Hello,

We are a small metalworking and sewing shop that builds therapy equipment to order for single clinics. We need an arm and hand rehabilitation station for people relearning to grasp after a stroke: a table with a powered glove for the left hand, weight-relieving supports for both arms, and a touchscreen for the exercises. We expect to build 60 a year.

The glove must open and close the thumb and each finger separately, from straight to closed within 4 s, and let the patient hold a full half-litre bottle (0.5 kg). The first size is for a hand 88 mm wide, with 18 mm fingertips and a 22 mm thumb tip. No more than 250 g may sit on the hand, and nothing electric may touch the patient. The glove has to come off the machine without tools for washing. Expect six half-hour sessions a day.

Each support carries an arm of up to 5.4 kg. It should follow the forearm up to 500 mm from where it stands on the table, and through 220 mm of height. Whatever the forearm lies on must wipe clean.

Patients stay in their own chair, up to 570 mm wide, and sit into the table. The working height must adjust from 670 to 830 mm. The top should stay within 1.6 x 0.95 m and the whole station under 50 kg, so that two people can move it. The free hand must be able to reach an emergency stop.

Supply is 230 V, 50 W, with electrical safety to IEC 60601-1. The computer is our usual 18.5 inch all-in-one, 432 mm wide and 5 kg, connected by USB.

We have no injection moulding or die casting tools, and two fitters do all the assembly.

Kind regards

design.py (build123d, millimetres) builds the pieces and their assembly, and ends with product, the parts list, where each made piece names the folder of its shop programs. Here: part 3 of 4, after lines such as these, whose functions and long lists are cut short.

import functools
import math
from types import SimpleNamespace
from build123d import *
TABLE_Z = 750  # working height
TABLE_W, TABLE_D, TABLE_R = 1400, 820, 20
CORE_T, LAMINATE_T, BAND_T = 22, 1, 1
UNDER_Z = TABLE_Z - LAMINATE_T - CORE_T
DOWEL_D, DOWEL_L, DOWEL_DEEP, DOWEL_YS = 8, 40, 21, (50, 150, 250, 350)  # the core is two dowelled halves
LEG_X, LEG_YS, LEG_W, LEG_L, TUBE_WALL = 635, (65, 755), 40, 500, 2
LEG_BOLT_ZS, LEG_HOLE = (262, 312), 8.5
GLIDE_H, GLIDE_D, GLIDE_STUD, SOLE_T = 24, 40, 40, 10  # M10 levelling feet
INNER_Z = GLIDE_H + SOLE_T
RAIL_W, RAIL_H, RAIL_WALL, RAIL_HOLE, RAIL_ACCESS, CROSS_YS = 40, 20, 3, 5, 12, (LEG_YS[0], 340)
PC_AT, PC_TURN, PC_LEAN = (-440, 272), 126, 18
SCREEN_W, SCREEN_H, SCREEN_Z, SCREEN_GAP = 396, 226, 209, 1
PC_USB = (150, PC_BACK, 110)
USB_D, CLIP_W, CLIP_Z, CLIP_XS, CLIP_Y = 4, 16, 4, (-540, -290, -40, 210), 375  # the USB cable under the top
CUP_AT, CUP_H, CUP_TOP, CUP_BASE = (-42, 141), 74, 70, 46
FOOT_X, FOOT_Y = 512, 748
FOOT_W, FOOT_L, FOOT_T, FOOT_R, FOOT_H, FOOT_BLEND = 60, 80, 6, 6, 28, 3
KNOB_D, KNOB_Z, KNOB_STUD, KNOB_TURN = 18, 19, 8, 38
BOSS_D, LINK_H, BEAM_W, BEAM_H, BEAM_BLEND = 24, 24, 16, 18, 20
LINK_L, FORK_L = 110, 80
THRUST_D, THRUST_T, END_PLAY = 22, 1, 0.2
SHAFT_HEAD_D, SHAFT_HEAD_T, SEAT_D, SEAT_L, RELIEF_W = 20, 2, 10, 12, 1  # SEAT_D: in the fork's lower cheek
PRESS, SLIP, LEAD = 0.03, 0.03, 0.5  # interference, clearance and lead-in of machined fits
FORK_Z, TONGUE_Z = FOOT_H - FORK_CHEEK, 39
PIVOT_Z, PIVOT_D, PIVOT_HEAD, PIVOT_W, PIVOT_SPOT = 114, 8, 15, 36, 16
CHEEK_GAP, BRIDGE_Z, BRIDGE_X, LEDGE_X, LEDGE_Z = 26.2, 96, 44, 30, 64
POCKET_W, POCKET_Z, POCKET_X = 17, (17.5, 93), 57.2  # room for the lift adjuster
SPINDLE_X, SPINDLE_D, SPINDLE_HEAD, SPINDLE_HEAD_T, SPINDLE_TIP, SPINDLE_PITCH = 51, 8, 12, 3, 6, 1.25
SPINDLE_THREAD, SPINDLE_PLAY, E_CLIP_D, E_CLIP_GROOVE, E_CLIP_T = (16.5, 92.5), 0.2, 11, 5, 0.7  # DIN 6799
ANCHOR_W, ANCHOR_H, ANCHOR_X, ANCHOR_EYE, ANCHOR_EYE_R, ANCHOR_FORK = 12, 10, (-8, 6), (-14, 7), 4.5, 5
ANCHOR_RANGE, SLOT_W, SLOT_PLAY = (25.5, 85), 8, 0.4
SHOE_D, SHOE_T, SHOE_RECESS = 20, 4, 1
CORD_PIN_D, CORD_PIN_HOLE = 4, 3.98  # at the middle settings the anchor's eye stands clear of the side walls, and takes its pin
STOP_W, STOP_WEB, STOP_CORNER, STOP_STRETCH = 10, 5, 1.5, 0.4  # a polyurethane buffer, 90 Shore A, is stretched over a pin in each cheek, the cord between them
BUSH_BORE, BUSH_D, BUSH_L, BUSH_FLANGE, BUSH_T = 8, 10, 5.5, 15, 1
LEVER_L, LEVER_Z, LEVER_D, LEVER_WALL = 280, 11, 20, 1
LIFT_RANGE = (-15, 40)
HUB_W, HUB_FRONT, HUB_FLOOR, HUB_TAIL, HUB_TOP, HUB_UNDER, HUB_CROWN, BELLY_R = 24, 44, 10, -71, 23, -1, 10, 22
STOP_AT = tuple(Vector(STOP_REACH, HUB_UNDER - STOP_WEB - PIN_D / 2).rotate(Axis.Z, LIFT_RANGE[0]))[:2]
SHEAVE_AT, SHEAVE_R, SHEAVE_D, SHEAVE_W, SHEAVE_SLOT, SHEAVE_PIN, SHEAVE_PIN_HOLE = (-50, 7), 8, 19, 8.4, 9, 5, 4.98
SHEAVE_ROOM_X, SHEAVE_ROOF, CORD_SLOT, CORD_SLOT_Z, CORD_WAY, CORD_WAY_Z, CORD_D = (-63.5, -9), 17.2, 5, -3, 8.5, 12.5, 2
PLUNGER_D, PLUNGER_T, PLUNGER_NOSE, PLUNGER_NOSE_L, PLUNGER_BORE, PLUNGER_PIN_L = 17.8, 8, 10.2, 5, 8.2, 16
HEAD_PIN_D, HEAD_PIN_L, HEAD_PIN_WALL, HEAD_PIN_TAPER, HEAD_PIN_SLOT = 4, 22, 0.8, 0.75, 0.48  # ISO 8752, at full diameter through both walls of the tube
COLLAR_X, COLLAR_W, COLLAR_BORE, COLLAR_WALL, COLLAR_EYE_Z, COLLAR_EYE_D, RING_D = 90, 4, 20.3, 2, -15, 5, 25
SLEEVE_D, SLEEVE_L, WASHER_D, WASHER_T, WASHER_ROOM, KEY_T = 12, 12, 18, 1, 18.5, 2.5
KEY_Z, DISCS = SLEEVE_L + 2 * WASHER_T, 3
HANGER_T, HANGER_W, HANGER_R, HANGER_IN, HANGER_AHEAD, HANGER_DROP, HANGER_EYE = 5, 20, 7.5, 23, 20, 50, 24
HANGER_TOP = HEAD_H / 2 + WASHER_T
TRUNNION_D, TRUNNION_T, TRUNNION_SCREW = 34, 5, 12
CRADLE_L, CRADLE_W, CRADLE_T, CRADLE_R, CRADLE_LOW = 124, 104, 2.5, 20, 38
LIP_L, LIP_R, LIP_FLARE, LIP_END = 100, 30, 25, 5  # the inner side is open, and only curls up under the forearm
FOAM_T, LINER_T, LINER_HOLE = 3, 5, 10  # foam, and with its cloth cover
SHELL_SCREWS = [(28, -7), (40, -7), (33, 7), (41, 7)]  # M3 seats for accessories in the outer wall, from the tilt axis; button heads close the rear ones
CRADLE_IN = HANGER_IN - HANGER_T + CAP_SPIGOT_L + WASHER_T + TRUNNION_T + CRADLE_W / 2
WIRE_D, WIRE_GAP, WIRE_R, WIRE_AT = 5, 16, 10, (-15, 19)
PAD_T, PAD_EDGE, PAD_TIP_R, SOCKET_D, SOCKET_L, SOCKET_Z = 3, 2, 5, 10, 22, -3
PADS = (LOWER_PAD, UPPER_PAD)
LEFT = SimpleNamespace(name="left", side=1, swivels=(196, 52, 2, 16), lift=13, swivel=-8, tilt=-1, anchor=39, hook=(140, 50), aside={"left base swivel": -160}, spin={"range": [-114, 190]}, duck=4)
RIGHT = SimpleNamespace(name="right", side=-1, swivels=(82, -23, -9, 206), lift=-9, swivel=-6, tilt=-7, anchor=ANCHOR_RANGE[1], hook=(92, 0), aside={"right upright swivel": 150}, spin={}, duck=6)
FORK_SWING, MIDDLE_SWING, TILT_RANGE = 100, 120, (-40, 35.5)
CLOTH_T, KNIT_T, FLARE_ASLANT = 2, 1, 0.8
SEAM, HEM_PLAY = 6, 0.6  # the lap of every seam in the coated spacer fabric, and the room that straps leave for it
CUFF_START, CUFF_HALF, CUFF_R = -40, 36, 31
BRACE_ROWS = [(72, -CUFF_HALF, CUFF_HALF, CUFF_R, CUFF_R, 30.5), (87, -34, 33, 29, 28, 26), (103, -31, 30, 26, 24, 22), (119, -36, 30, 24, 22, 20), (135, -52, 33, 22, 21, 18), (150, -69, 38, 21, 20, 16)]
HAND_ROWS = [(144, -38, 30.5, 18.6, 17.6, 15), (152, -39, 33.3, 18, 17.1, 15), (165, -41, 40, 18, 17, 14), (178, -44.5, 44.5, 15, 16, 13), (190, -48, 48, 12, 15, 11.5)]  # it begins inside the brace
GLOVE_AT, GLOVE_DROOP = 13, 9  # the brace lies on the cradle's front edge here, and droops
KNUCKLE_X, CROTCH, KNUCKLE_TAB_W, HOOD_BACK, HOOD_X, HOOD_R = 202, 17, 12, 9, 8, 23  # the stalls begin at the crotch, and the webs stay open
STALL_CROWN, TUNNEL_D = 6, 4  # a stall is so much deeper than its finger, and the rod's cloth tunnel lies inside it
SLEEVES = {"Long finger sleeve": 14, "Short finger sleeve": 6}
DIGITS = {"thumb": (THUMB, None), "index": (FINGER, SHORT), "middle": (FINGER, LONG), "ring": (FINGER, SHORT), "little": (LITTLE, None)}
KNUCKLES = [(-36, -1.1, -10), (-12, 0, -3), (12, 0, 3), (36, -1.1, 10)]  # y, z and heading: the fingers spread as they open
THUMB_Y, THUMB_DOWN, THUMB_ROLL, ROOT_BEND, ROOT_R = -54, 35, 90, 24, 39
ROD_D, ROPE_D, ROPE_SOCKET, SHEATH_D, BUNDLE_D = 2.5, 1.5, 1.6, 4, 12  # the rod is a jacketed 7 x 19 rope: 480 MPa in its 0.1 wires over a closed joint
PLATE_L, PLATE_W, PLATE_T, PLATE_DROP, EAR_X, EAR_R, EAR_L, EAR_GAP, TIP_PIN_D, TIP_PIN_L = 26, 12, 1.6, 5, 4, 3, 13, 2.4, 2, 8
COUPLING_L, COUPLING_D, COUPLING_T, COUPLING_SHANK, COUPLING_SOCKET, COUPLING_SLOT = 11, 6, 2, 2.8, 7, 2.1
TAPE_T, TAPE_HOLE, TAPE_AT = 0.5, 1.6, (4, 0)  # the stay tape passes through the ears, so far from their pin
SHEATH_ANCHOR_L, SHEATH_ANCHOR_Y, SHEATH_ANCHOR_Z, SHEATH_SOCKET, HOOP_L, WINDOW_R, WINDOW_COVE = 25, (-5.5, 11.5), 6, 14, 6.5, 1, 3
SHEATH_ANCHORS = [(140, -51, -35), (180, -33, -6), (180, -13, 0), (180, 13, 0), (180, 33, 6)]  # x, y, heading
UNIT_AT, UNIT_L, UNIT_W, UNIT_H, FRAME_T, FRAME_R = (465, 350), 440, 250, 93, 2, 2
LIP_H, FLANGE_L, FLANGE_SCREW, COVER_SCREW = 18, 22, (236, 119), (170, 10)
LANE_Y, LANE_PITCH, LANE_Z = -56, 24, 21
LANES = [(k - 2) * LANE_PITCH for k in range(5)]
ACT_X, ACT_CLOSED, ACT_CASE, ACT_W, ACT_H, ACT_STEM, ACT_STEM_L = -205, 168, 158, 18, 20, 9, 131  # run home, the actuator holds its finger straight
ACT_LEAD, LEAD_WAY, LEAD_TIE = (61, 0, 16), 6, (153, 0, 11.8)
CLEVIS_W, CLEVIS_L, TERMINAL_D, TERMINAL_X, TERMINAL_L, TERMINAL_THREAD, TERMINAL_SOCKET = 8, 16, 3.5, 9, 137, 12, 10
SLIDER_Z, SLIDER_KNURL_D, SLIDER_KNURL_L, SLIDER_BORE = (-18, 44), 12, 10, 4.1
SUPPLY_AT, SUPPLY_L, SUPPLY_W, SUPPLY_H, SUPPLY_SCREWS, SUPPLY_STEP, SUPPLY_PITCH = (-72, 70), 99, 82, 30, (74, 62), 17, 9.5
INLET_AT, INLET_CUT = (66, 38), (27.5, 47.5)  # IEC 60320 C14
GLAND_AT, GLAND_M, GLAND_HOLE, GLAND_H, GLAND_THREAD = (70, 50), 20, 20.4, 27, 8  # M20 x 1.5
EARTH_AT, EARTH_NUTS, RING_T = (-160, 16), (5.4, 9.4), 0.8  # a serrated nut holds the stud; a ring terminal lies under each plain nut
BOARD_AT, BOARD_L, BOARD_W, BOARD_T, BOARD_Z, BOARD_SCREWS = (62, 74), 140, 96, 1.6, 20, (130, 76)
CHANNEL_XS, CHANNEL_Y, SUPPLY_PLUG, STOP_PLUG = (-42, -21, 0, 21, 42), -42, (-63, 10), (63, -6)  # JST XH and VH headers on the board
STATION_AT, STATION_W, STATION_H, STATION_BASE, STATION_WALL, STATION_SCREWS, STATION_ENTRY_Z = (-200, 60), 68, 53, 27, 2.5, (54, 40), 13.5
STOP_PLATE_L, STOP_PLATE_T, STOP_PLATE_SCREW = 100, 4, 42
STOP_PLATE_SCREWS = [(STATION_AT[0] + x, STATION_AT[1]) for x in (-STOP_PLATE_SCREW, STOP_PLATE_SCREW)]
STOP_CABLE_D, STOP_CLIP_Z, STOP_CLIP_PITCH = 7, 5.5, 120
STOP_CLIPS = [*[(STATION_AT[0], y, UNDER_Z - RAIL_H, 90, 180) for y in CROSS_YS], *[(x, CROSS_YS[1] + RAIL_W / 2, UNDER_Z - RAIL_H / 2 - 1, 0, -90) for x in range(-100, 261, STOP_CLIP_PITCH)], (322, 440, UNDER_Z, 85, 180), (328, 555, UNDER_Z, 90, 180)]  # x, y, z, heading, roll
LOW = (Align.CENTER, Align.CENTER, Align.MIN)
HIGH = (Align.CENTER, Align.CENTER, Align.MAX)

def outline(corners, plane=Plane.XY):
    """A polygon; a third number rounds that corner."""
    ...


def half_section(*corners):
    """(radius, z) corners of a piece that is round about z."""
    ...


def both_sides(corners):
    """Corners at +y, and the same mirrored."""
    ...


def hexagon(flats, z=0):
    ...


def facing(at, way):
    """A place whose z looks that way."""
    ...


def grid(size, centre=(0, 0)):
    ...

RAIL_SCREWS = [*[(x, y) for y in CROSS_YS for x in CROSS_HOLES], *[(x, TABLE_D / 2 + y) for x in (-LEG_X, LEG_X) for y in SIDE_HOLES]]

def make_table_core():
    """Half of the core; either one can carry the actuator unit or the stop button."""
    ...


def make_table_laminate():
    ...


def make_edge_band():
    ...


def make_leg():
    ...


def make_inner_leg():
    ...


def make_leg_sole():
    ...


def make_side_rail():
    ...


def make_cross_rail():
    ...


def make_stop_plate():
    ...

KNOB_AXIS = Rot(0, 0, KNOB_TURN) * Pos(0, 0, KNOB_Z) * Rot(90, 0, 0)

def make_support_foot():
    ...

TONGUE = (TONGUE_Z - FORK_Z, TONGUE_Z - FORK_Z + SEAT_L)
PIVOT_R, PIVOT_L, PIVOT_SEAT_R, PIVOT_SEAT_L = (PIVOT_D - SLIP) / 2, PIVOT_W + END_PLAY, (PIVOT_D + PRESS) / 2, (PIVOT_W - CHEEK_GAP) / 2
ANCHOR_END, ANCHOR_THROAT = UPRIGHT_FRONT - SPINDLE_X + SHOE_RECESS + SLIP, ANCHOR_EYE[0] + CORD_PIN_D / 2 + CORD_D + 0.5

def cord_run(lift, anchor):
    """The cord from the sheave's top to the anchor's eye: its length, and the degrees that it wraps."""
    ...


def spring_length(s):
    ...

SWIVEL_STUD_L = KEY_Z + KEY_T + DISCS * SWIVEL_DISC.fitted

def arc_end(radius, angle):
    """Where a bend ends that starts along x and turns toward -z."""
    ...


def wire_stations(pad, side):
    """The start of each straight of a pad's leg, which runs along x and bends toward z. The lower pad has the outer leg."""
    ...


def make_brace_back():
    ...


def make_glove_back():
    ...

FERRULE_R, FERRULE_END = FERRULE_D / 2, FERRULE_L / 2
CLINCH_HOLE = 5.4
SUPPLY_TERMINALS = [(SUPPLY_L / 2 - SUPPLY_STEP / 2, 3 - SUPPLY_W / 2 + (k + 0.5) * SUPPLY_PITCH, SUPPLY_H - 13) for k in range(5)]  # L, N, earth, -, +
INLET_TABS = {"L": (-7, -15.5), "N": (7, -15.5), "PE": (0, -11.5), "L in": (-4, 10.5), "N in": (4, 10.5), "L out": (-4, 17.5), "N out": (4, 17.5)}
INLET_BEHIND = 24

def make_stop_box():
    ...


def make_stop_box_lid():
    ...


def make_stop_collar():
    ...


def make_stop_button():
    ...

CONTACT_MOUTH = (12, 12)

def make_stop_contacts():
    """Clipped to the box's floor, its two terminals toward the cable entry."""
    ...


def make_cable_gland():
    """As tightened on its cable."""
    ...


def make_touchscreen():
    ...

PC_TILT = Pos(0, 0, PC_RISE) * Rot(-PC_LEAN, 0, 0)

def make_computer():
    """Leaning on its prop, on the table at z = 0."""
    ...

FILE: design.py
def make_cable_clip(cable, height):
    with BuildPart() as clip:
        with BuildSketch(Plane.YZ):
            with Locations((0, height)):
                Circle(cable / 2 + 1.2)
                Circle(cable / 2, mode=Mode.SUBTRACT)
                Rectangle(cable / 2, cable, align=(Align.CENTER, Align.MIN), mode=Mode.SUBTRACT)
        extrude(amount=CLIP_W / 4, both=True)
        Box(CLIP_W, CLIP_W, 1.5, align=LOW)
    return clip.part


def make_cup():
    with BuildPart() as cup:
        revolve(half_section((0, 0), (CUP_BASE / 2, 0, 4), (CUP_TOP / 2 - 3, CUP_H / 2, 150), (CUP_TOP / 2, CUP_H), (CUP_TOP / 2 - 1.5, CUP_H), (CUP_TOP / 2 - 4.5, CUP_H / 2, 150), (CUP_BASE / 2 - 1, 2, 3), (0, 2)))
    return cup.part


def make_levelling_foot():
    with BuildPart() as foot:
        revolve(half_section((0, 0), (GLIDE_D / 2, 0), (GLIDE_D / 2, 3.6, 1.4), (12, 10.5), (10, 13.4), (4, 13.4), (4, GLIDE_H), (5, GLIDE_H), (5, GLIDE_H + GLIDE_STUD), (0, GLIDE_H + GLIDE_STUD)))
        extrude(hexagon(13, GLIDE_H), -6)
    return foot.part


def make_star_knob():
    with BuildPart() as knob:
        revolve(half_section((0, -KNOB_STUD), (2.5, -KNOB_STUD), (2.5, 0), (5, 0), (5, 6), (KNOB_D / 2, 9), (KNOB_D / 2, 16, 2), (0, 16)))
        with PolarLocations(KNOB_D / 2 + 1.5, 6):
            Hole(3)
    return knob.part


def make_ring(bore, outside, width):
    """Washers and needle bearings."""
    with BuildPart() as ring:
        Cylinder(outside / 2, width, align=LOW)
        Hole(bore / 2)
    return ring.part


def make_disc_spring(size):
    with BuildPart() as disc:
        revolve(half_section((size.d / 2, 0), (size.d / 2, size.t), (size.bore / 2, size.drawn), (size.bore / 2, size.drawn - size.t)))
    return disc.part


def make_e_clip():
    with BuildPart() as clip:
        add(make_ring(E_CLIP_GROOVE, E_CLIP_D, E_CLIP_T))
        extrude(outline(both_sides([(-E_CLIP_D / 2, 2.8), (-E_CLIP_GROOVE / 2, 2.05), (0, 2.05)])), E_CLIP_T, mode=Mode.SUBTRACT)
    return clip.part


def make_split_ring():
    with BuildPart() as ring:
        Torus(RING_D / 2 - 0.8, 0.8)
    return ring.part


def make_flanged_bush():
    r, low = BUSH_D / 2, BUSH_T - BUSH_L
    with BuildPart() as bush:
        revolve(half_section((BUSH_BORE / 2, low), (r - 0.4, low), (r, low + 0.8), (r, 0), (BUSH_FLANGE / 2, 0), (BUSH_FLANGE / 2, BUSH_T), (BUSH_BORE / 2, BUSH_T)))
    return bush.part


def make_pin(diameter, length):
    with BuildPart() as pin:
        Cylinder(diameter / 2, length, align=LOW)
        chamfer(pin.edges().filter_by(GeomType.CIRCLE), diameter / 10)
    return pin.part


def make_head_pin():
    with BuildPart() as pin:
        with Locations((0, 0, -HEAD_PIN_L / 2)):
            Cylinder(HEAD_PIN_D / 2, HEAD_PIN_L)
            chamfer(pin.edges().filter_by(GeomType.CIRCLE), HEAD_PIN_TAPER, HEAD_PIN_WALL / 2)
            Cylinder(HEAD_PIN_D / 2 - HEAD_PIN_WALL, HEAD_PIN_L, mode=Mode.SUBTRACT)
        with Locations((0, -HEAD_PIN_D / 2, -HEAD_PIN_L / 2)):
            Box(HEAD_PIN_SLOT, HEAD_PIN_D, HEAD_PIN_L, mode=Mode.SUBTRACT)
    return pin.part


def make_cap_screw(size, length, shoulder=None):
    """ISO 4762; with a shoulder (diameter, length), ISO 7379."""
    shank, grip = shoulder or (size, 0)
    head, high, key = {3: (5.5, 3, 2.5), 4: (7, 4, 3), 8: (13, 8, 6)}[shank]
    if shoulder:
        high, key = 3, 2
    with BuildPart() as screw:
        Cylinder(head / 2, high, align=LOW)
        Cylinder(size / 2, grip + length, align=HIGH)
        if shoulder:
            Cylinder((shank - SLIP) / 2, grip, align=HIGH)
        extrude(hexagon(key, high), -0.55 * high, mode=Mode.SUBTRACT)
    return screw.part


def make_button_screw(size, length):
    """ISO 7380."""
    head, high, key = {3: (5.7, 1.65, 2), 4: (7.6, 2.2, 2.5), 5: (9.5, 2.75, 3), 6: (10.5, 3.3, 4)}[size]
    with BuildPart() as screw:
        revolve(half_section((0, -length), (size / 2, -length), (size / 2, 0), (head / 2, 0), (head / 2, 0.15 * high), (0.38 * head, 0.7 * high, 0.5 * head), (0.2 * head, high), (0, high)))
        extrude(hexagon(key, high), -0.6 * high, mode=Mode.SUBTRACT)
    return screw.part


def make_pan_screw(length):
    """4.2 pan head, cutting its own thread."""
    with BuildPart() as screw:
        revolve(half_section((0, -length), (0.4, -length), (2.1, 3.4 - length), (2.1, 0), (4, 0), (4, 3.4, 1.8), (0, 3.4)))
        with Locations((0, 0, 3.4)):
            for turn in (0, 90):
                Box(4.2, 0.9, 4, rotation=(0, 0, turn), mode=Mode.SUBTRACT)
    return screw.part


def make_set_screw(size, length):
    with BuildPart() as screw:
        Cylinder(size / 2, length, align=HIGH)
        chamfer(screw.edges().sort_by(Axis.Z)[0], size / 8)
        extrude(hexagon(size / 2), -size / 2, mode=Mode.SUBTRACT)
    return screw.part


def make_nut(size, flats, high, collar=0):
    with BuildPart() as nut:
        extrude(hexagon(flats), high)
        if collar:
            Cylinder(0.45 * flats, collar, align=LOW)
        Hole(size / 2)
    return nut.part


def make_flange_nut():
    """M4."""
    with BuildPart() as nut:
        extrude(hexagon(7), 4.6)
        revolve(half_section((0, 0), (5, 0), (5, 0.8), (3.4, 1.5), (0, 1.5)))
        Hole(4 / 2)
    return nut.part


def make_clinch_nut():
    with BuildPart() as nut:
        revolve(half_section((2, -0.9), (CLINCH_HOLE / 2, -0.9), (CLINCH_HOLE / 2, 0), (3.95, 0), (3.95, 2), (2, 2)))
    return nut.part


# ================================================================ Places
FLIP, TO_X, TO_Y = Rot(180, 0, 0), Rot(0, 90, 0), Rot(-90, 0, 0)  # turn z to -z, +x and +y
UP, DOWN = [0, 0, 1], [0, 0, -1]


def at(place, x=0, y=0, z=0):
    return [round(v, 4) for v in (place * Pos(x, y, z)).position]


def along(place, x=0, y=0, z=0):
    return [round(v, 6) for v in ((place * Pos(x, y, z)).position - place.position).normalized()]

def place_support(s):
    base, fork, middle, upright = (Rot(0, 0, angle) for angle in s.swivels)
    rise = THRUST_T + LINK_H / 2
    s.foot = Pos(s.side * FOOT_X, FOOT_Y, TABLE_Z)
    s.inner = s.foot * base * Pos(0, 0, FOOT_H + rise)
    s.fork = s.foot * base * Pos(LINK_L, 0, FORK_Z) * fork
    s.outer = s.fork * Pos(FORK_L, 0, TONGUE[0] - rise) * middle
    s.upright = s.outer * Pos(LINK_L, 0, rise) * upright
    s.bosses = [link * Pos(x, 0, 0) * turn * Pos(0, 0, LINK_H / 2) for link in (s.inner, s.outer) for x in (0, LINK_L) for turn in (Location(), FLIP)]
    s.seats = [s.fork * Pos(FORK_L, 0, TONGUE[0]), s.upright]
    s.spindle = s.upright * Pos(SPINDLE_X, 0, 0)
    s.pivot = s.upright * Pos(0, 0, PIVOT_Z) * Rot(90 * s.side, 0, 0)
    s.stops = [s.upright * Pos(STOP_AT[0], 0, PIVOT_Z + STOP_AT[1]) * turn * Pos(0, 0, CHEEK_GAP / 2 - STOP_W) for turn in (TO_Y, TO_Y * FLIP)]
    s.buffers = [s.upright * Pos(0, y, PIVOT_Z) * TO_Y * FLIP for y in (CHEEK_GAP / 2, STOP_W - CHEEK_GAP / 2)]
    s.eye = s.spindle * Pos(ANCHOR_EYE[0], 0, s.anchor + ANCHOR_EYE[1])
    s.shoe = s.spindle * Pos(ANCHOR_END - SHOE_RECESS, 0, s.anchor) * TO_X
    s.lever = s.upright * Pos(0, 0, PIVOT_Z) * Rot(0, -s.lift, 0)
    s.sheave = s.lever * Pos(SHEAVE_AT[0], 0, SHEAVE_AT[1])
    s.tube = s.lever * Pos(HUB_FLOOR, 0, LEVER_Z) * TO_X
    s.plunger = s.tube * Pos(0, 0, spring_length(s))
    s.collar = s.lever * Pos(s.hook[0], 0, LEVER_Z) * Rot(s.hook[1], 0, 0)
    s.head = s.lever * Pos(LEVER_L, 0, LEVER_Z)
    hanging = s.head * Rot(0, 0, s.swivel)
    s.hanger = hanging * Pos(0, 0, -HANGER_TOP - HANGER_T) * Rot(0, 0, -90 * s.side)
    s.cradle = hanging * Pos(HANGER_AHEAD, -s.side * CRADLE_IN, -HANGER_DROP) * Rot(0, -s.tilt, 0)
    s.trunnion = s.cradle * Rot(-90 * s.side, 0, 0) * Pos(0, 0, CRADLE_W / 2 + TRUNNION_T)
    s.hinges = [s.hanger * Pos(0, 0, HANGER_T), s.trunnion]
    s.ends = [s.fork * FLIP, *[seat * Pos(0, 0, SEAT_L) for seat in s.seats], s.pivot * Pos(0, 0, PIVOT_L - PIVOT_W / 2), s.shoe * Pos(0, 0, SHOE_T), s.hinges[0] * Pos(0, 0, SWIVEL_STUD_L)]
    s.shell = s.cradle * Pos(0, 0, -CRADLE_LOW) * Rot(0, 0, 90 * s.side)
    s.accessories = [s.cradle * facing((-x, s.side * CRADLE_W / 2, z), (0, s.side, 0)) for x, z in SHELL_SCREWS]
    s.wire = s.cradle * Pos(WIRE_AT[0], s.side * WIRE_AT[1], -CRADLE_LOW - WIRE_D / 2) * Rot(0, 0, 180)
    s.pads = [s.wire * wire_stations(pad, s.side)[-1] * Rot(-s.side * pad.twist, 0, 0) * Pos(pad.end - SOCKET_L / 2, 0, -SOCKET_Z) * Rot(0, 0, s.side * pad.socket) for pad in PADS]
    return s


def disc_stack(hinge_place, size):
    """Three discs in series on the key washer, then the place of their nut."""
    levels = [hinge_place * Pos(0, 0, KEY_Z + KEY_T + k * size.fitted) for k in range(DISCS + 1)]
    return [level * Pos(0, 0, size.drawn) * FLIP if k % 2 else level for k, level in enumerate(levels[:-1])], levels[-1]


def place_anchor(glove, x, y, heading):
    """Bedded on the back of the glove."""
    panel = make_brace_back() if x < BRACE_ROWS[-1][0] else make_glove_back()
    point, normal = max(panel.find_intersection_points(Axis((x, y, 0), (0, 0, 1))), key=lambda hit: hit[0].Z)
    across = Vector(0, 1, 0).rotate(Axis.Z, heading)
    return glove * Plane(point, across.cross(normal), normal).location * Pos(0, 0, -0.4)


def place_digit(glove, k, name):
    """Each phalanx from the root outward: its hinge, its straight stretch, and its cloth as (piece, place)."""
    size, sleeve = DIGITS[name]
    d = SimpleNamespace(name=name, phalanges=[], **vars(size))
    half = d.radius * math.tan(math.radians(d.bend / 2))
    d.seam = (d.d - TAPE_T) / 2 - KNIT_T
    if k:
        y, z, spread = KNUCKLES[k - 1]
        joint = glove * Pos(KNUCKLE_X, y, z) * Rot(0, 0, spread)
        d.tacks = {side: place_anchor(glove, HAND_ROWS[-1][0] - 1, SHEATH_ANCHORS[k][1] + side * d.seam, 0) for side in (-1, 1)}
    else:
        d.root = glove * Pos(HAND_ROWS[1][0], THUMB_Y, 0) * Rot(THUMB_DOWN - 90, 0, 0)
        joint = d.root * arc_end(ROOT_R, ROOT_BEND) * Pos(half, 0, 0) * Rot(THUMB_ROLL, 0, 0)
        d.tacks = {side: d.root * Rot(THUMB_ROLL, 0, 0) * Pos(0, side * d.seam, 0) for side in (-1, 1)}
    for piece in [d.tab, *d.gussets] if k else d.gussets:
        bent = joint * Rot(0, d.bend, 0)
        if piece in d.gussets:
            start, radius, end = half, d.radius, half + d.straight
            cloth = [(piece, joint * Pos(-half, 0, 0))]
        else:
            start, radius, end = HOOD_X, HOOD_R, CROTCH + SLEEVES.get(sleeve, 0)
            cloth = [(piece, joint * Pos(HAND_ROWS[-1][0] - SEAM - KNUCKLE_X, 0, d.d / 2 - 2 * KNIT_T)), ("Knuckle hood", bent), *([(sleeve, bent * Pos(CROTCH, 0, 0))] if sleeve else [])]
        d.tip = bent * Pos(start, 0, 0)
        d.phalanges.append(SimpleNamespace(pivot=joint, crease=d.tip * arc_end(radius, -d.bend / 2), place=bent, straight=sorted({start, end}), cloth=cloth))
        joint = bent * Pos(end + half, 0, 0)
    d.eye = d.tip * Pos(EAR_X, 0, d.rod_z)
    d.hook = d.eye * Rot(0, -d.lean, 0)
    bed = place_anchor(glove, *SHEATH_ANCHORS[k])
    d.anchor, d.ferrule = bed * Rot(0, 0, 180 if SHEATH_ANCHORS[k][1] > 0 else 0), bed * Pos(0, 0, SHEATH_ANCHOR_Z)
    d.pushed = d.travel * d.bend / d.full
    return d


def copies(piece, *numbers):
    return [f"{piece}-{n}" for n in numbers]


def every(piece, count, first=1):
    return copies(piece, *range(first, first + count))


def put(names, way, travel):
    return {"put": [names] if isinstance(names, str) else names, "from": way, "travel": travel}


def hinge(name, on, moves, place, axis, **more):
    return {"name": name, "type": "hinge", "on": on, "moves": moves, "at": at(place), "axis": along(place, *axis), **more}


def slide(name, on, moves, place, axis, **more):
    return {**hinge(name, on, moves, place, axis, **more), "type": "slide"}


def through(body, place, x=0, y=0, z=0, way=(1, 0, 0)):
    return [body, at(place, x, y, z), along(place, *way)]


# ================================================================ How the table goes together
def describe_table(parts):
    rails = {"Side rail-1": (1, 2), "Side rail-2": (3, 4), "Cross rail-1": (1, 3)}
    parts.joins += [[tube, leg, "weld"] for tube, legs in rails.items() for leg in copies("Leg", *legs)]  # MIG fillets all round
    parts.joins += [["Cross rail-2", tube, "weld"] for tube in every("Side rail", 2)] + [[f"Leg sole-{n}", f"Inner leg-{n}", "weld"] for n in (1, 2, 3, 4)]
    parts.joins += [[f"Table core-{n}", other, "glue"] for n in (1, 2) for other in (*every("Core dowel", 4), "Table laminate-1", f"Edge band-{n}")]
    parts.joins += [[f"Cable clip-{n}", "Table core-1" if x > 0 else "Table core-2", "glue"] for n, x in enumerate(CLIP_XS, 1)]
    parts.joins += [[f"Stop cable clip-{n}", "Table core-1" if z == UNDER_Z else "Cross rail-1" if y < CROSS_YS[1] else "Cross rail-2", "glue"] for n, (_, y, z, *_) in enumerate(STOP_CLIPS, 1)]
    parts.order += [
        {"put": every("Leg", 4)}, *[put(tube, UP, 40) for tube in (*rails, "Cross rail-2")],
        *[step for n in (1, 2, 3, 4) for step in (
            {"group": f"leg {n}", "steps": [{"put": [f"Inner leg-{n}"]}, put(f"Leg sole-{n}", DOWN, 20), put(f"Levelling foot-{n}", DOWN, 50)]},
            put(f"@leg {n}", DOWN, 220))],
        *[step for first, way in ((1, -1), (3, 1), (5, -1), (7, 1)) for step in (
            put(every("Leg bolt", 2, first), [0, way, 0], 60), put(every("Leg nut", 2, first), [0, -way, 0], 20))],
        {"group": "top", "steps": [
            {"put": ["Table core-1"]}, put(every("Core dowel", 4), [-1, 0, 0], 30), put("Table core-2", [-1, 0, 0], 30),
            put("Edge band-1", UP, 30), put("Edge band-2", UP, 30), put("Table laminate-1", UP, 20)]},
        put("@top", UP, 40), put(every("Rail screw", len(RAIL_SCREWS)), DOWN, 45), put(every("Cable clip", len(CLIP_XS)), DOWN, 30), put(every("Stop cable clip", len(STOP_CLIPS)), DOWN, 30),
        put("Stop plate-1", UP, 20), put(every("Plate screw", 2), UP, 25), put(["Stop box-1", "Stop button contacts-1"], UP, 120), put(every("Box screw", 4), UP, 35),
        put("Cable gland-2", [0, -1, 0], 15)]


# ================================================================ How a support goes together and moves
def describe_support(parts, k, s):
    def some(piece, count):
        return every(piece, count, k * count + 1)

    def one(piece):
        return some(piece, 1)[0]

    def own(word):
        return f"{s.name} {word}"

    links, shafts, buffers, stop_pins, pivot_bushes, head_pins = (some(piece, 2) for piece in ("Swing link", "Swivel shaft", "Lift stop", "Stop pin", "Pivot bush", "Head pin"))
    frictions, tilt_washers, keys = (some(piece, 2) for piece in ("Friction washer", "Tilt washer", "Key washer"))
    needles, thrusts, swivel_discs, tilt_discs = some("Needle bearing", 8), some("Thrust washer", 8), some("Swivel disc spring", DISCS), some("Tilt disc spring", DISCS)
    washers, screws = some("End washer", 6), some("End screw", 6)
    shell_screws, shell_washers = (some(piece, len(SHELL_SCREWS)) for piece in ("Shell screw", "Shell washer"))
    hanger_copy, spring, wire = (f"{s.name.title()} {piece}-1" for piece in ("hanger", "balance spring", "elbow wire"))
    pads, cushions, covers = ([one(f"{level} elbow {piece}") for level in ("Lower", "Upper")] for piece in ("shell", "cushion", "cover"))
    parts.bodies |= {
        own("inner link"): [links[0], *needles[:4], *thrusts[:4]],
        own("fork link"): [one("Fork link"), one("Fork shaft"), shafts[0], *washers[:2], *screws[:2]],
        own("outer link"): [links[1], *needles[4:], *thrusts[4:]],
        own("upright"): [*map(one, ("Upright", "Pivot pin", "Thrust bearing")), *buffers, *stop_pins, shafts[1], *washers[2:4], *screws[2:4]],
        own("spindle"): [*map(one, ("Adjuster spindle", "Adjuster wheel", "Wheel set screw", "Thrust bearing race", "Spindle clip"))],
        own("cord anchor"): [*map(one, ("Cord anchor", "Anchor pin", "Anchor shoe")), washers[4], screws[4]],
        own("lever"): [*map(one, ("Lever hub", "Lever tube", "Lever head", "Swivel bush", "Bundle hook", "Ring collar", "Lever ring")), spring,
                       *pivot_bushes, *head_pins, *frictions, one("Sheave pin"), one("Sheave")],  # the sheave turns on its pin
        own("plunger"): [one("Spring plunger"), one("Plunger pin")],
        own("hanger"): [hanger_copy, *map(one, ("Swivel stud", "Tilt cap", "Tilt bush")), keys[0], *swivel_discs, washers[5], screws[5], *tilt_washers],
        own("cradle"): [*map(one, ("Cradle shell", "Cradle liner", "Liner cover", "Cradle trunnion")), wire, *pads, *cushions, *covers, keys[1], *tilt_discs, one("Hinge nut"),
                        *some("Trunnion screw", 2), *some("Tilt stop pin", 2), *shell_screws, *shell_washers]}
    parts.joins += [
        *[[needle, links[n // 4], "press"] for n, needle in enumerate(needles)],
        [one("Fork shaft"), one("Fork link"), "press"], [shafts[0], one("Fork link"), "press"], [shafts[1], one("Upright"), "press"], [one("Pivot pin"), one("Upright"), "press"],
        *[[pin, other, "press"] for pin, buffer in zip(stop_pins, buffers) for other in (one("Upright"), buffer)], [one("Sheave pin"), one("Lever hub"), "press"],
        [one("Anchor pin"), one("Cord anchor"), "press"], [one("Plunger pin"), one("Spring plunger"), "press"], [one("Spindle clip"), one("Adjuster spindle"), "snap"],
        *[[bush, one("Lever hub"), "press"] for bush in pivot_bushes], [one("Swivel bush"), one("Lever head"), "press"],
        [one("Swivel stud"), hanger_copy, "press"], [one("Tilt cap"), hanger_copy, "press"], [one("Tilt bush"), one("Tilt cap"), "press"],
        [one("Lever tube"), one("Lever hub"), "glue"],  # structural epoxy
        *[[pin, one(piece), "press"] for pin in head_pins for piece in ("Lever head", "Lever tube")],
        [one("Bundle hook"), one("Lever tube"), "press"], [one("Ring collar"), one("Lever tube"), "glue"], [one("Lever ring"), one("Ring collar"), "linked"],
        *[[pin, one("Cradle trunnion"), "press"] for pin in some("Tilt stop pin", 2)],
        [wire, one("Cradle shell"), "weld"],  # TIG, 40 along each leg
        [one("Cradle liner"), one("Cradle shell"), "glue"], [one("Liner cover"), one("Cradle liner"), "glue"],
        *[[pad, other, "glue"] for pad, cushion, cover in zip(pads, cushions, covers) for other in (wire, cushion, cover)]]
    lift = [end - s.lift for end in LIFT_RANGE]
    cord = round(cord_run(s.lift - 0.5, s.anchor)[0] - cord_run(s.lift + 0.5, s.anchor)[0], 3)  # what a degree of lift gives back
    wrap = cord_run(s.lift, s.anchor)[1]
    raised = {own("lift"): 20 - s.lift}
    setting = [z - s.anchor for z in ANCHOR_RANGE]
    parts.joints += [
        hinge(own("base swivel"), "frame", own("inner link"), s.inner, UP, after={**raised, own("fork swivel"): s.side * 90 - s.swivels[1]}),
        hinge(own("fork swivel"), own("inner link"), own("fork link"), s.inner * Pos(LINK_L, 0, 0), UP, range=[way * FORK_SWING - s.swivels[1] for way in (-1, 1)], after=raised),
        hinge(own("middle swivel"), own("fork link"), own("outer link"), s.outer, UP, range=[way * MIDDLE_SWING - s.swivels[2] for way in (-1, 1)], after={**raised, own("fork swivel"): -s.swivels[1]}),
        hinge(own("upright swivel"), own("outer link"), own("upright"), s.outer * Pos(LINK_L, 0, 0), UP, after=raised),
        # The lever floats: its spring balances the patient's arm, or at the lightest setting the empty cradle.
        hinge(own("lift"), own("upright"), own("lever"), s.lever, (0, -1, 0), range=lift, holds_by="load", after=s.aside),
        hinge(own("cradle swivel"), own("lever"), own("hanger"), s.head, UP, holds_by=[frictions[1], keys[0]], after={**raised, own("cradle tilt"): s.duck - s.tilt}, **s.spin),
        hinge(own("cradle tilt"), own("hanger"), own("cradle"), s.trunnion * Pos(0, 0, KEY_Z / 2), (0, 0, -s.side), range=[end - s.tilt for end in TILT_RANGE],
              holds_by=[tilt_washers[1], keys[1]], after={**raised, own("cradle swivel"): s.side * 15 - s.swivel}),
        slide(own("spring"), own("lever"), own("plunger"), s.plunger, UP, range=[cord * end for end in lift]),
        hinge(own("adjuster"), own("upright"), own("spindle"), s.spindle * Pos(0, 0, POCKET_Z[0]), UP, range=[-360 * z / SPINDLE_PITCH for z in setting[::-1]]),
        slide(own("lift setting"), own("upright"), own("cord anchor"), s.spindle * Pos(0, 0, s.anchor), UP, range=setting)]
    parts.stops += [{"joint": own("lift"), "at": end, "between": [one("Lever hub"), buffers[0]]} for end in lift]
    parts.couples += [
        {"follows": own("spring"), "drive": own("lift"), "ratio": cord, "cable": True},  # the adjuster moves the plunger too; the spring stays 162 to 215 long
        {"follows": own("lift setting"), "drive": own("adjuster"), "ratio": -SPINDLE_PITCH / 360, "between": [one("Cord anchor"), one("Adjuster spindle")]}]
    parts.springs += [{"copy": spring, "from": [own("lever"), at(s.tube)], "to": [own("plunger"), at(s.plunger)]}]
    parts.cables += [{"d": CORD_D, "finish": "black plastic", "through": [  # low-creep HMPE braid, 4 kN for 570 N at most, with a buried eye splice on a pin at each end
        through(own("plunger"), s.plunger, z=(PLUNGER_T - CORD_PIN_D) / 2, way=DOWN),
        *[through(own("lever"), s.sheave * Rot(0, -angle, 0), z=SHEAVE_R + 0.1, way=(-1, 0, 0)) for angle in (0, wrap / 2, wrap)],
        through(own("cord anchor"), s.eye * Rot(0, 180 - wrap - s.lift, 0), -CORD_PIN_D / 2)]}]
    inward, outward = along(s.trunnion, z=-1), along(s.trunnion, z=1)
    ahead, above, below, beside = along(s.lever, 1), along(s.lever, z=1), along(s.lever, z=-1), along(s.lever, y=1)
    front = along(s.upright, 1)

    def link_steps(n):
        return [{"put": [links[n]]}, put(needles[4 * n:4 * n + 4:2], UP, 15), put(needles[4 * n + 1:4 * n + 4:2], DOWN, 15),
                put(thrusts[4 * n:4 * n + 4:2], UP, 10), put(thrusts[4 * n + 1:4 * n + 4:2], DOWN, 10)]

    def end_steps(n):
        return [put(washers[n], along(s.ends[n], z=1), 10), put(screws[n], along(s.ends[n], z=1), 14)]

    parts.order += [
        {"group": own("inner"), "steps": link_steps(0)}, {"group": own("outer"), "steps": link_steps(1)},
        {"group": own("nut"), "steps": [{"put": [one("Cord anchor")]}, put(one("Anchor pin"), beside, 15)]},
        {"group": own("screw"), "steps": [
            {"put": [one("Adjuster spindle")]}, put(one("Adjuster wheel"), UP, 100), put(one("Wheel set screw"), front, 20), put([one("Thrust bearing"), one("Thrust bearing race")], UP, 90)]},
        {"group": own("column"), "steps": [
            {"put": [one("Upright")]}, put("@" + own("nut"), along(s.upright, -1), 80), put("@" + own("screw"), DOWN, 100), put(one("Spindle clip"), front, 20),
            put(one("Anchor shoe"), front, 10), *end_steps(4), put(buffers, UP, 45), *[put(pin, along(stop, z=1), 20) for pin, stop in zip(stop_pins, s.stops)]]},
        {"group": own("links"), "steps": [
            {"put": [one("Fork link")]}, put("@" + own("inner"), along(s.fork, -1), 40), put(one("Fork shaft"), UP, 45), *end_steps(0),
            put("@" + own("outer"), DOWN, 30), put(shafts[0], DOWN, 45), *end_steps(1),
            put("@" + own("column"), UP, 30), put(shafts[1], DOWN, 45), *end_steps(2)]},
        {"group": own("piston"), "steps": [{"put": [one("Spring plunger")]}, put(one("Plunger pin"), beside, 20)]},
        {"group": own("head"), "steps": [{"put": [one("Lever head")]}, put(one("Swivel bush"), below, 15)]},
        {"group": own("beam"), "steps": [
            {"put": [one("Lever hub")]}, put(pivot_bushes[0], beside, 10), put(pivot_bushes[1], along(s.lever, y=-1), 10),
            put(one("Sheave"), below, 30), put(one("Sheave pin"), beside, 30),
            put(one("Lever tube"), ahead, 60), put(one("Ring collar"), ahead, 190), put(one("Bundle hook"), ahead, 190), {"put": [one("Lever ring")], "in_place": "opened"},
            put(spring, ahead, 260), put("@" + own("piston"), ahead, 110), put("@" + own("head"), ahead, 30), put(head_pins, beside, 25)]},
        {"group": own("bracket"), "steps": [{"put": [hanger_copy]}, put(one("Swivel stud"), below, 40), put(one("Tilt cap"), outward, 10), put(one("Tilt bush"), inward, 15)]},
        *[{"group": own(f"pad {n + 1}"), "steps": [{"put": [pads[n]]}, put(cushions[n], along(s.pads[n], z=1), 10), put(covers[n], along(s.pads[n], z=1), 10)]} for n in (0, 1)],
        {"group": own("trough"), "steps": [
            {"put": [one("Cradle shell")]}, put(wire, along(s.shell, z=-1), 20), put(one("Cradle liner"), along(s.shell, z=1), 80),
            put(one("Cradle trunnion"), outward, 15), put(some("Trunnion screw", 2), inward, 20), put(one("Liner cover"), along(s.shell, z=1), 80),
            put(some("Tilt stop pin", 2), outward, 14), put(shell_washers, outward, 5), put(shell_screws, outward, 8),
            *[put("@" + own(f"pad {n}"), along(s.wire * wire_stations(pad, s.side)[-1], 1), SOCKET_L + 2) for n, pad in enumerate(PADS, 1)]]},
        put(one("Support foot"), UP, 20), put(one("Backing plate"), DOWN, 20), put(some("Foot bolt", 4), UP, 45),
        put("@" + own("links"), UP, 30), put(one("Post"), UP, 60), put(one("Foot knob"), along(s.foot * KNOB_AXIS, z=1), 15),
        put("@" + own("beam"), above, 60), put(one("Pivot pin"), along(s.pivot, z=-1), 45), *end_steps(3),
        put(frictions[0], below, 10), put("@" + own("bracket"), below, 35), *[put(copy, above, 25) for copy in (frictions[1], keys[0], *swivel_discs)], *end_steps(5),
        put(tilt_washers[0], inward, 10), put("@" + own("trough"), inward, 35), *[put(copy, outward, 25) for copy in (tilt_washers[1], keys[1], *tilt_discs, one("Hinge nut"))]]


# ================================================================ How the glove goes together and moves
def describe_tapes(d, hand):
    """Flat HMPE braid, 3 x 0.5, which does not stretch.

    The stay is bar-tacked to the glove beside the anchor, stitched inside both sides of the stall over the joints' axes, and passes through the plate's ears:
    it brings the rod's push back to the anchor at any bend. At each joint a loop over the tunnel, sewn to the stay on both sides, keeps the pushed rod from bowing out.
    """
    bodies = [f"{d.name} phalanx {n + 1}" for n in range(len(d.phalanges))]

    def stay(side):
        return [through(hand, d.tacks[side], way=(side, 0, 0)), *[through(body, p.crease, y=side * d.seam, way=(side, 0, 0)) for body, p in zip(bodies, d.phalanges)],
                through(bodies[-1], d.tip * Rot(-40 * side, 0, 0), z=d.d / 2 + PLATE_T, way=(side, 0, 0)),
                through(bodies[-1], d.eye, TAPE_AT[0], side * TIP_PIN_L / 2, TAPE_AT[1], way=(0, -1, 0))][::side]

    def loop(body, p):
        crown = p.crease * Pos(0, 0, STALL_CROWN)
        return [through(body, p.crease, y=d.seam, way=UP), *[through(body, crown * Rot(angle, 0, 0), y=d.seam, way=UP) for angle in (0, 90, 180)], through(body, p.crease, y=-d.seam, way=DOWN)]

    return [{"d": TAPE_T, "finish": "#1b1a1e plastic", "through": run} for run in (stay(1) + stay(-1), *map(loop, bodies, d.phalanges))]


def describe_glove(parts, glove, digits, bundle):
    hand = "left cradle"
    panels = [f"{piece}-1" for piece in ("Brace palm", "Brace back", "Thumb web", "Glove palm", "Glove back", "Thumb root")]
    brace_palm, brace_back, thumb_web, glove_palm, glove_back, thumb_root = panels
    straps, flaps = ["Brace strap-1", "Wrist strap-1"], {"index": ("Knuckle flap-1", -1), "little": ("Knuckle flap-2", 1)}
    parts.bodies[hand] += [*panels, *straps, "Hand tab-1", "Palm stay-1", "Stay pocket-1", "Cradle strap-1", "Gathering block-1", *every("Sheath anchor", 5), *every("Sheath ferrule", 5)]
    # Lapped seams. Backs and palms are sewn along the thumb side only: they open like a book from the cuff to the knuckles, and two straps and the hand tab shut them.
    parts.joins += [[a, b, "sew"] for a, b in (
        (brace_palm, brace_back), (glove_palm, glove_back), (glove_palm, brace_palm), (glove_back, brace_back), ("Hand tab-1", glove_palm), ("Stay pocket-1", brace_palm),
        *[(strap, brace_palm) for strap in straps], *[(thumb_web, panel) for panel in (brace_palm, brace_back, glove_back, thumb_root)])]
    parts.joins.append(["Palm stay-1", brace_palm, "rests"])  # loose between the pocket's seams
    parts.joins += [["Gathering block-1", brace_back, "glue"], ["Cradle strap-1", "Cradle shell-1", "tie"], ["Cradle strap-1", brace_back, "tie"]]
    behind, above = along(glove, -1), along(glove, z=1)
    steps = [{"put": [glove_palm]}, put(glove_back, above, 30), {"put": ["Hand tab-1"], "in_place": "wound"}, put(thumb_web, behind, 12),
             put(brace_palm, along(glove, z=-1), 30), put("Palm stay-1", above, 40), put("Stay pocket-1", above, 40), put(brace_back, above, 30),
             *[{"put": [strap], "in_place": "wound"} for strap in straps], put(thumb_root, along(glove, 1, -1), 30)]
    used = {}

    def next_copy(piece):
        used[piece] = used.get(piece, 0) + 1
        return f"{piece}-{used[piece]}"

    for k, d in enumerate(digits):
        body, sewn_to = hand, glove_back if k else thumb_root
        rod = [] if k else [through(hand, d.root * Rot(THUMB_ROLL, 0, 0), z=d.rod_z)]
        for number, (phalanx, joint) in enumerate(zip(d.phalanges, ("knuckle", "middle joint", "end joint")), 1):
            cloth = [next_copy(piece) for piece, _ in phalanx.cloth]
            beyond, name = f"{d.name} phalanx {number}", f"{d.name} {joint}"
            parts.bodies[beyond] = [*cloth]
            parts.joins += [[a, b, "sew"] for a, b in zip(cloth, [sewn_to, *cloth])]
            # The hinges are the patient's own joints, which share the bend by their stiffness and not evenly
            parts.joints.append(hinge(name, body, beyond, phalanx.pivot, (0, 1, 0), range=[-d.bend, d.full - d.bend], flexes=cloth[0]))
            parts.couples.append({"follows": name, "drive": d.name, "ratio": d.full / d.travel, "cable": True})
            steps += [put(copy, along(place, 1), 24) for copy, (_, place) in zip(cloth, phalanx.cloth)]
            if phalanx is not d.phalanges[-1]:
                rod += [through(beyond, phalanx.crease, z=d.rod_z), *[through(beyond, phalanx.place, x, 0, d.rod_z) for x in phalanx.straight]]
            body, sewn_to = beyond, cloth[-1]
        if d.name in flaps:
            (flap, side), first = flaps[d.name], parts.bodies[f"{d.name} phalanx 1"]
            parts.joins += [[flap, copy, "sew"] for copy in first[1:]]
            first.append(flap)
            steps.append(put(flap, along(d.phalanges[0].place, y=side), 5))
        anchor, ferrule, coupling, pin = (f"{piece}-{k + 1}" for piece in ("Sheath anchor", "Sheath ferrule", "Quick coupling", "Coupling pin"))
        cap, plate = next_copy(d.thimble), next_copy(d.plate)
        parts.bodies[body] += [cap, plate, pin]
        parts.bodies[f"{d.name} coupling"] = [coupling]
        # Each anchor is bar-tacked through its eight holes, the cloth and the stay tape. Hook, rod and ferrule come out by hand, and leave the glove free to wash or change.
        parts.joins += [[anchor, glove_back if k else brace_back, "sew"], [cap, sewn_to, "sew"], [plate, cap, "glue"], [pin, plate, "glue"]]
        parts.joints.append(hinge(f"{d.name} tip hinge", body, f"{d.name} coupling", d.eye, (0, 1, 0), slack=True))
        parts.order.append({"group": f"{d.name} tip", "steps": [
            {"put": [cap]}, put(plate, along(d.tip, z=1), 10), put(pin, along(d.eye, y=1), TIP_PIN_L + 1),
            {**put(coupling, along(d.eye, -1), COUPLING_D + 1), "turn": {"at": at(d.eye), "axis": along(d.eye, y=1), "angle": 90 + d.lean}}]})
        steps += [put(f"@{d.name} tip", along(d.tip, 1), 14), put(anchor, along(d.anchor, z=1), 15),
                  {**put(ferrule, along(d.ferrule, -1), SHEATH_ANCHOR_L), "turn": {"at": at(d.ferrule), "axis": along(d.anchor, 1), "angle": 180}}]
        lane = Rot(72 * k + 108, 0, 0) * Pos(0, 0, 3.5)
        sheath = [through("frame", d.collet, z=SLIDER_Z[0], way=UP), through("frame", d.collet, z=SLIDER_Z[1], way=UP),
                  *[through(on, place * lane) for on, place in bundle], through(hand, d.ferrule, -FERRULE_END), through(hand, d.ferrule, SHEATH_SOCKET - FERRULE_END)]
        stem, mouth = f"{d.name} stem", TERMINAL_X + TERMINAL_L
        jacket = [through(stem, d.stem, mouth + LEAD), *sheath, through(hand, d.ferrule, FERRULE_END), *rod, through(body, d.hook, -COUPLING_L - LEAD)]
        parts.cables += [
            *describe_tapes(d, hand),
            {"d": TUNNEL_D, "finish": "#1b1a1e plastic", "through": rod},  # the tunnel: hollow HMPE braid, sewn all along under the stall's crown; it swells to pass the hook
            {"d": SHEATH_D, "finish": "#d9dade plastic", "through": sheath},  # steel-braided nylon, PTFE-lined, 2.8 bore; primed and bonded into slider and ferrule
            {"d": ROD_D, "finish": "black plastic", "through": jacket},  # PA12; with its rope, 2600 N mm2 in bending
            {"d": ROPE_D, "finish": "stainless steel", "through": [  # its bared ends are swaged into terminal and hook
                through(stem, d.stem, mouth - TERMINAL_SOCKET), *jacket, through(f"{d.name} coupling", d.hook, COUPLING_SOCKET - COUPLING_L)]}]
    parts.order += [{"group": "glove", "steps": [*steps, put("Gathering block-1", above, 20)]}, put("@glove", above, 70), {"put": ["Cradle strap-1"], "in_place": "wound"}]


# ================================================================ How the actuator unit goes together and moves
def describe_unit(parts, unit, digits):
    front, rear, left, right = along(unit, 1), along(unit, -1), along(unit, y=1), along(unit, y=-1)
    sleeves = ["Thumb stop sleeve-1", *every("Finger stop sleeve", 4)]
    for k, d in enumerate(digits, 1):
        parts.bodies[f"{d.name} stem"] = [*[f"{piece}-{k}" for piece in ("Actuator stem", "Clevis", "Clevis pin", "Terminal nut", "Rod terminal")], sleeves[k - 1]]
        parts.joins.append([sleeves[k - 1], f"Rod terminal-{k}", "glue"])
        parts.stops += [{"joint": d.name, "at": -d.pushed, "between": [f"Actuator stem-{k}", f"Actuator-{k}"]}, {"joint": d.name, "at": d.travel - d.pushed, "between": [sleeves[k - 1], "Guide block-1"]}]
        parts.joins += [[f"Clevis pin-{k}", f"Clevis-{k}", "press"], [f"Tension collet-{k}", f"Tension slider-{k}", "clamp"]]  # with the nut slack the slider moves 10 each way
        parts.joints.append(slide(d.name, "frame", f"{d.name} stem", d.stem * Pos(-ACT_CASE / 2, 0, 0), (1, 0, 0), range=[-d.pushed, d.travel - d.pushed]))
        parts.drives.append({"joint": d.name, "by": [f"Actuator-{k}", f"Actuator stem-{k}"], "rated": 40, "peak": 70, "speed": 20})
    parts.joins += [*[[nut, "Unit frame-1", "press"] for nut in every("Clinch nut", 4)], ["Mains inlet-1", "Unit frame-1", "snap"]]
    parts.order += [
        *[{"group": f"actuator {k}", "steps": [{"put": [f"Actuator-{k}", f"Actuator stem-{k}"]}]} for k in range(1, 6)],
        {"group": "bed", "steps": [
            {"put": ["Actuator saddle-1"]}, *[put(f"@actuator {k}", rear, 110) for k in range(1, 6)], put("Actuator bar-1", DOWN, 20), put(every("Rear pin", 5), UP, 25)]},
        {"group": "unit", "steps": [
            {"put": ["Unit frame-1"]}, put(copies("Clinch nut", 1, 3), left, 8), put(copies("Clinch nut", 2, 4), right, 8),
            put("@bed", UP, 110), put(every("Bed screw", 4), DOWN, 15),
            put("Guide block-1", UP, 100), put("Guide lid-1", UP, 80), put(every("Block screw", 4), UP, 45), put(every("Block nut", 4), DOWN, 12),
            put(every("Clevis", 5), front, 15), put(every("Clevis pin", 5), UP, 15), put(every("Terminal nut", 5), front, 10), put(sleeves, UP, 15), put(every("Rod terminal", 5), front, 240),
            put(every("Clamp body", 5), front, 15), *[put(nut, rear, 12) for nut in every("Panel nut", 5)],
            put(every("Tension collet", 5), front, 15), put(every("Collet nut", 5), front, 25), put(every("Tension slider", 5), front, 50),
            put("Power supply-1", UP, 100), put(every("Supply screw", 4), DOWN, 10), put("Mains inlet-1", rear, 40),
            put("Earth screw-1", DOWN, 20), *[put(nut, UP, 20) for nut in ("Earth stud nut-1", *every("Earth nut", 2))],
            put(every("Board standoff", 4), UP, 30), put(every("Standoff screw", 4), DOWN, 12), put("Control board-1", UP, 80), put(every("Standoff screw", 4, 5), UP, 12),
            put("Cable gland-1", front, 15), put("Gland nut-1", rear, 12)]},
        put("@unit", DOWN, 110), put(every("Unit screw", 4), DOWN, 120), put(["Stop box lid-1", "Stop button collar-1", "Stop button-1"], UP, 90),
        put("Drive cover-1", right, 130), put(copies("Cover screw", 1, 3), right, 12), put("Unit cover-1", left, 130), put(copies("Cover screw", 2, 4), left, 12)]


# ================================================================ Wiring
# 230 V, 0.5 A: inlet, its 1 A fuse and two-pole switch, supply. Earth: inlet, stud on the frame, supply.
# 12 V, 4.2 A: supply, J6, 3.15 A fuse, J7, stop button, J7, motor rail. Five bridges, each limited to 0.49 A (70 N), drive the motors on J1 to J5.
# 3.3 V, 0.5 A: from the 12 V ahead of the stop button; microcontroller and the five potentiometers on J1 to J5.
# 5 V, 0.1 A: from the computer, on J9; only the isolated side of the link. The mains cords of unit and computer are detachable.
def describe_wiring(unit, supply, inlet, station, glands, clips, desk, digits):
    def on_board(number):
        return {"board": "Control board-1", "ref": f"J{number}"}

    def end(on, by, place, point, out, **more):
        return {"on": on, "by": by, "at": at(place, *point), "out": along(place, *out), **more}

    def fork(number):
        x, y, z = SUPPLY_TERMINALS[number]
        return end("Power supply-1", "fork", supply, (x, y, z), (1, 0, 0), row=UP)

    def tab(name):
        return end("Mains inlet-1", "spade 4.8", inlet, (*INLET_TABS[name], -INLET_BEHIND - 2), DOWN)

    def ring(number, out):
        return end("Earth screw-1", "ring M4", unit, (*EARTH_AT, EARTH_NUTS[number] - RING_T), out, row=UP)

    live, neutral_wire, earth = (f"0.75 mm2 {colour}" for colour in ("brown", "blue", "green-yellow"))
    harnesses = [
        {"name": name, "after": "Earth nut-2", "ends": {"a": a, "b": b}, "runs": [["a", length, "b"]], "wires": [[net, "a.1", "b.1", wire, 0.5]]}
        for name, net, a, b, length, wire in (
            ("Live link", "L", tab("L"), tab("L in"), 40, live), ("Neutral link", "N", tab("N"), tab("N in"), 40, neutral_wire),
            ("Live lead", "L_SWITCHED", tab("L out"), fork(0), 70, live), ("Neutral lead", "N_SWITCHED", tab("N out"), fork(1), 70, neutral_wire),
            ("Earth lead", "PE", tab("PE"), ring(0, (1, 1, 0)), 70, earth), ("Earth bond", "PE", ring(1, (1, 0, 0)), fork(2), 85, earth))]
    harnesses += [
        {"name": "Supply lead", "after": "Gland nut-1", "ends": {"minus": fork(3), "plus": fork(4), "board": on_board(6)},
         "holds": {"split": {"at": at(supply, SUPPLY_L / 2, 0, SUPPLY_H + 16), "along": along(unit, 1)}},
         "runs": [["minus", 38, "split"], ["plus", 38, "split"], {"via": ["split", 140, "board"], "cover": "twisted"}],
         "wires": [["+12V_IN", "plus.1", "board.1", "AWG18 red", 2.6], ["GND", "minus.1", "board.2", "AWG18 black", 2.6]]},
        {"name": "Stop loop", "after": "Unit screw-4",
         "ends": {"board": {**on_board(7), "fitted_in_place": True},
                  **{name: {"by": "strip", "at": at(gland, z=z), "along": along(gland, z=-1)} for name, gland, z in zip(("unit strip", "box strip"), glands, (-GLAND_THREAD - 6, -GLAND_THREAD))},
                  **{name: end("Stop button contacts-1", "ferrule", station, (-2, side * CONTACT_MOUTH[0], CONTACT_MOUTH[1]), (1, 0, 0)) for name, side in (("in", 1), ("out", -1))}},
         "holds": {**{f"gland {n}": {"by": f"Cable gland-{n}", "at": at(gland, z=18), "along": along(gland, z=1)} for n, gland in enumerate(glands, 1)},
                   **{f"clip {n}": {"by": f"Stop cable clip-{n}", "at": at(clip, z=STOP_CLIP_Z), "along": along(clip, 1)} for n, clip in enumerate(clips, 1)}},
         "runs": [["board", 100, "unit strip"], ["box strip", 28, "in"], ["box strip", 28, "out"],
                  ["unit strip", 32, "gland 1", 145, [332, 605, UNDER_Z - 12], "clip 8", 120, "clip 7", 110,
                   *[step for n in range(6, 3, -1) for step in (f"clip {n}", STOP_CLIP_PITCH + 1)], "clip 3", 132, [STATION_AT[0] + 35, 376, UNDER_Z - 26], "clip 2", 277,
                   "clip 1", 190, [STATION_AT[0], 0, UNDER_Z - 26], [STATION_AT[0], -34, UNDER_Z + 8], "gland 2", 26, "box strip"]],
         "wires": [["+12V", "board.1", "unit strip.1", "1 mm2 red", 2.6], ["VM", "board.3", "unit strip.2", "1 mm2 white", 2.6],
                   ["+12V", "box strip.1", "in.1", "1 mm2 red", 2.6], ["VM", "box strip.2", "out.1", "1 mm2 white", 2.6]],
         "cables": [{"kind": "2x1 cable", "d": STOP_CABLE_D, "from": "unit strip", "to": "box strip", "cores": [["+12V", "1", "1", "red", 2.6], ["VM", "2", "2", "white", 2.6]]}]},
        {"name": "USB", "ends": {"computer": end("Computer-1", "USB-A", desk * PC_TILT, PC_USB, (0, 1, 0), row=along(desk, 1)), "board": {**on_board(9), "out": along(unit, y=1)}},
         "holds": {f"clip {n}": {"by": f"Cable clip-{n}", "at": [x, CLIP_Y, UNDER_Z - CLIP_Z], "along": [1, 0, 0]} for n, x in enumerate(CLIP_XS, 1)},
         "runs": [["computer", 430, [-660, 385, TABLE_Z + 12], [-TABLE_W / 2 - 16, 440, TABLE_Z - 12], [-LEG_X - 20, 410, UNDER_Z - RAIL_H - 8], "clip 1", 252, "clip 2", 252, "clip 3", 252, "clip 4", 165, "board"]],
         "cables": [{"kind": "USB cable", "d": USB_D, "from": "computer", "to": "board", "amps": 0.1}]}]
    for k, (d, length) in enumerate(zip(digits, (235, 205, 175, 145, 120)), 1):
        plug = len(digits) + 1 - k
        cores = (("GND", "orange", 0.001), (f"WIPER{plug}", "violet", 0.001), (f"M{plug}A", "red", 0.49), (f"M{plug}B", "black", 0.49), ("+3V3", "yellow", 0.001))
        harnesses.append({
            "name": f"{d.name.title()} actuator lead", "after": "Gland nut-1",
            "ends": {"motor": end(f"Actuator-{k}", "lead", d.actuator, ACT_LEAD, (1, 0, 0), row=along(unit, y=1)), "board": {**on_board(plug), "keyed": "numbered sleeve"}},
            "holds": {"tie": {"tie": f"Actuator-{k}", "at": at(d.actuator, *LEAD_TIE), "along": along(unit, 1)}},
            "runs": [{"via": ["motor", 95, "tie", length, at(unit, BOARD_AT[0] + CHANNEL_XS[plug - 1] - 15, 0, 54), "board"], "cover": "sleeve"}],
            "wires": [[net, f"motor.{pin}", f"board.{pin}", f"AWG26 {colour}", amps] for pin, (net, colour, amps) in enumerate(cores, 1)]})
    return harnesses


if __name__ == "__main__":
    supports = [place_support(LEFT), place_support(RIGHT)]
    legs = [Pos(x, y, 0) * Rot(0, 0, turn) for x in (-LEG_X, LEG_X) for y, turn in zip(LEG_YS, (180, 0))]

    halves = [Pos(0, 0, UNDER_Z + CORE_T / 2) * Rot(0, turn, 0) for turn in (0, 180)]
    desk = Pos(*PC_AT, TABLE_Z) * Rot(0, 0, PC_TURN)
    glove = LEFT.cradle * Pos(LIP_L / 2, 0, CRADLE_T + LINER_T - CRADLE_LOW) * Rot(0, GLOVE_DROOP, 0) * Pos(-GLOVE_AT, 0, CUFF_R)
    digits = [place_digit(glove, k, name) for k, name in enumerate(DIGITS)]
    unit = Pos(*UNIT_AT, UNDER_Z - UNIT_H) * Rot(0, 0, 90)
    for d, y in zip(digits, LANES):
        d.actuator = unit * Pos(ACT_X, LANE_Y + y, LANE_Z)
        d.stem = d.actuator * Pos(ACT_CLOSED + d.pushed, 0, 0)
        d.collet = unit * Pos(UNIT_L / 2 + FRAME_T, LANE_Y + y, LANE_Z) * TO_X
    lips = [unit * Pos(x, 0, COVER_SCREW[1]) * Rot(-90 * side, 0, 0) * Pos(0, 0, UNIT_W / 2) for x in (-COVER_SCREW[0], COVER_SCREW[0]) for side in (-1, 1)]
    supply = unit * Pos(*SUPPLY_AT, 0) * Rot(0, 0, 180)
    inlet = unit * Pos(-UNIT_L / 2 - FRAME_T, *INLET_AT) * Rot(0, -90, 0)
    station = Pos(*STATION_AT, TABLE_Z + STOP_PLATE_T) * Rot(0, 0, -90)
    glands = [unit * Pos(UNIT_L / 2 + FRAME_T, *GLAND_AT) * TO_X, station * Pos(STATION_W / 2, 0, STATION_ENTRY_Z) * TO_X]
    stop_clips = [Pos(x, y, z) * Rot(0, 0, heading) * Rot(roll, 0, 0) for x, y, z, heading, roll in STOP_CLIPS]
    standoffs = [unit * Pos(x, y, 0) for x, y in grid(BOARD_SCREWS, BOARD_AT)]

    def under_unit(*points):
        return [unit * Pos(x, y, -FRAME_T) * FLIP for x, y in points]

    def on_digits(name):
        return [place for d in digits for phalanx in d.phalanges for piece, place in phalanx.cloth if piece == name]

    def round_brace(centre, half, radius):
        return glove * Pos(centre) * Plane((0, half - radius, -radius), (0, -1, 0), (0, 0, -1)).location

    def each(piece, places):
        return [place * piece for place in places]

    assembly = Compound(children=[
        *each(make_leg(), [leg * Pos(0, 0, UNDER_Z - LEG_L) for leg in legs]),  # Leg
        *each(make_inner_leg(), [leg * Pos(0, 0, INNER_Z) for leg in legs]),  # Inner leg
        *each(make_leg_sole(), [leg * Pos(0, 0, GLIDE_H) for leg in legs]),  # Leg sole
        *each(make_levelling_foot(), legs),  # Levelling foot
        *each(make_cap_screw(8, 50), [leg * Pos(0, LEG_W / 2, z) * TO_Y for leg in legs for z in LEG_BOLT_ZS]),  # Leg bolt
        *each(make_nut(8, 13, 6.8, 9.2), [leg * Pos(0, -LEG_W / 2, z) * TO_Y * FLIP for leg in legs for z in LEG_BOLT_ZS]),  # Leg nut
        *each(make_side_rail(), [Pos(x, TABLE_D / 2, UNDER_Z - RAIL_H / 2) * Rot(0, 0, 90) for x in (-LEG_X, LEG_X)]),  # Side rail
        *each(make_cross_rail(), [Pos(0, y, UNDER_Z - RAIL_H / 2) for y in CROSS_YS]),  # Cross rail
        *each(make_table_core(), halves),  # Table core
        *each(make_pin(DOWEL_D, DOWEL_L), [halves[0] * Pos(-DOWEL_L / 2, y, 0) * TO_X for y in DOWEL_YS]),  # Core dowel
        *each(make_edge_band(), [half * TO_Y for half in halves]),  # Edge band
        Pos(0, 0, TABLE_Z - LAMINATE_T) * make_table_laminate(),  # Table laminate-1
        *each(make_pan_screw(19), [Pos(x, y, UNDER_Z - RAIL_WALL) * FLIP for x, y in RAIL_SCREWS]),  # Rail screw
        *each(make_cable_clip(USB_D, CLIP_Z), [Pos(x, CLIP_Y, UNDER_Z) * FLIP for x in CLIP_XS]),  # Cable clip
        *each(make_cable_clip(STOP_CABLE_D, STOP_CLIP_Z), stop_clips),  # Stop cable clip
        Pos(*STATION_AT, TABLE_Z) * make_stop_plate(),  # Stop plate-1
        *each(make_pan_screw(19), [Pos(x, y, TABLE_Z + STOP_PLATE_T) for x, y in STOP_PLATE_SCREWS]),  # Plate screw
        station * make_stop_box(),  # Stop box-1
        station * make_stop_contacts(),  # Stop button contacts-1
        *each(make_button_screw(4, 6), [station * Pos(x, y, STATION_WALL) for x, y in grid(STATION_SCREWS)]),  # Box screw
        station * make_stop_box_lid(),  # Stop box lid-1
        station * Pos(0, 0, STATION_H) * make_stop_collar(),  # Stop button collar-1
        station * Pos(0, 0, STATION_H) * make_stop_button(),  # Stop button-1
        *each(make_cable_gland(), glands),  # Cable gland
        glands[0] * Pos(0, 0, -FRAME_T) * FLIP * make_nut(GLAND_M, 26, 6),  # Gland nut-1
        desk * make_computer(),  # Computer-1
        desk * PC_TILT * Pos(0, 2, SCREEN_Z) * make_touchscreen(),  # Touchscreen-1
        Pos(*CUP_AT, TABLE_Z) * make_cup(),  # Cup-1

        *each(make_support_foot(), [s.foot for s in supports]),  # Support foot
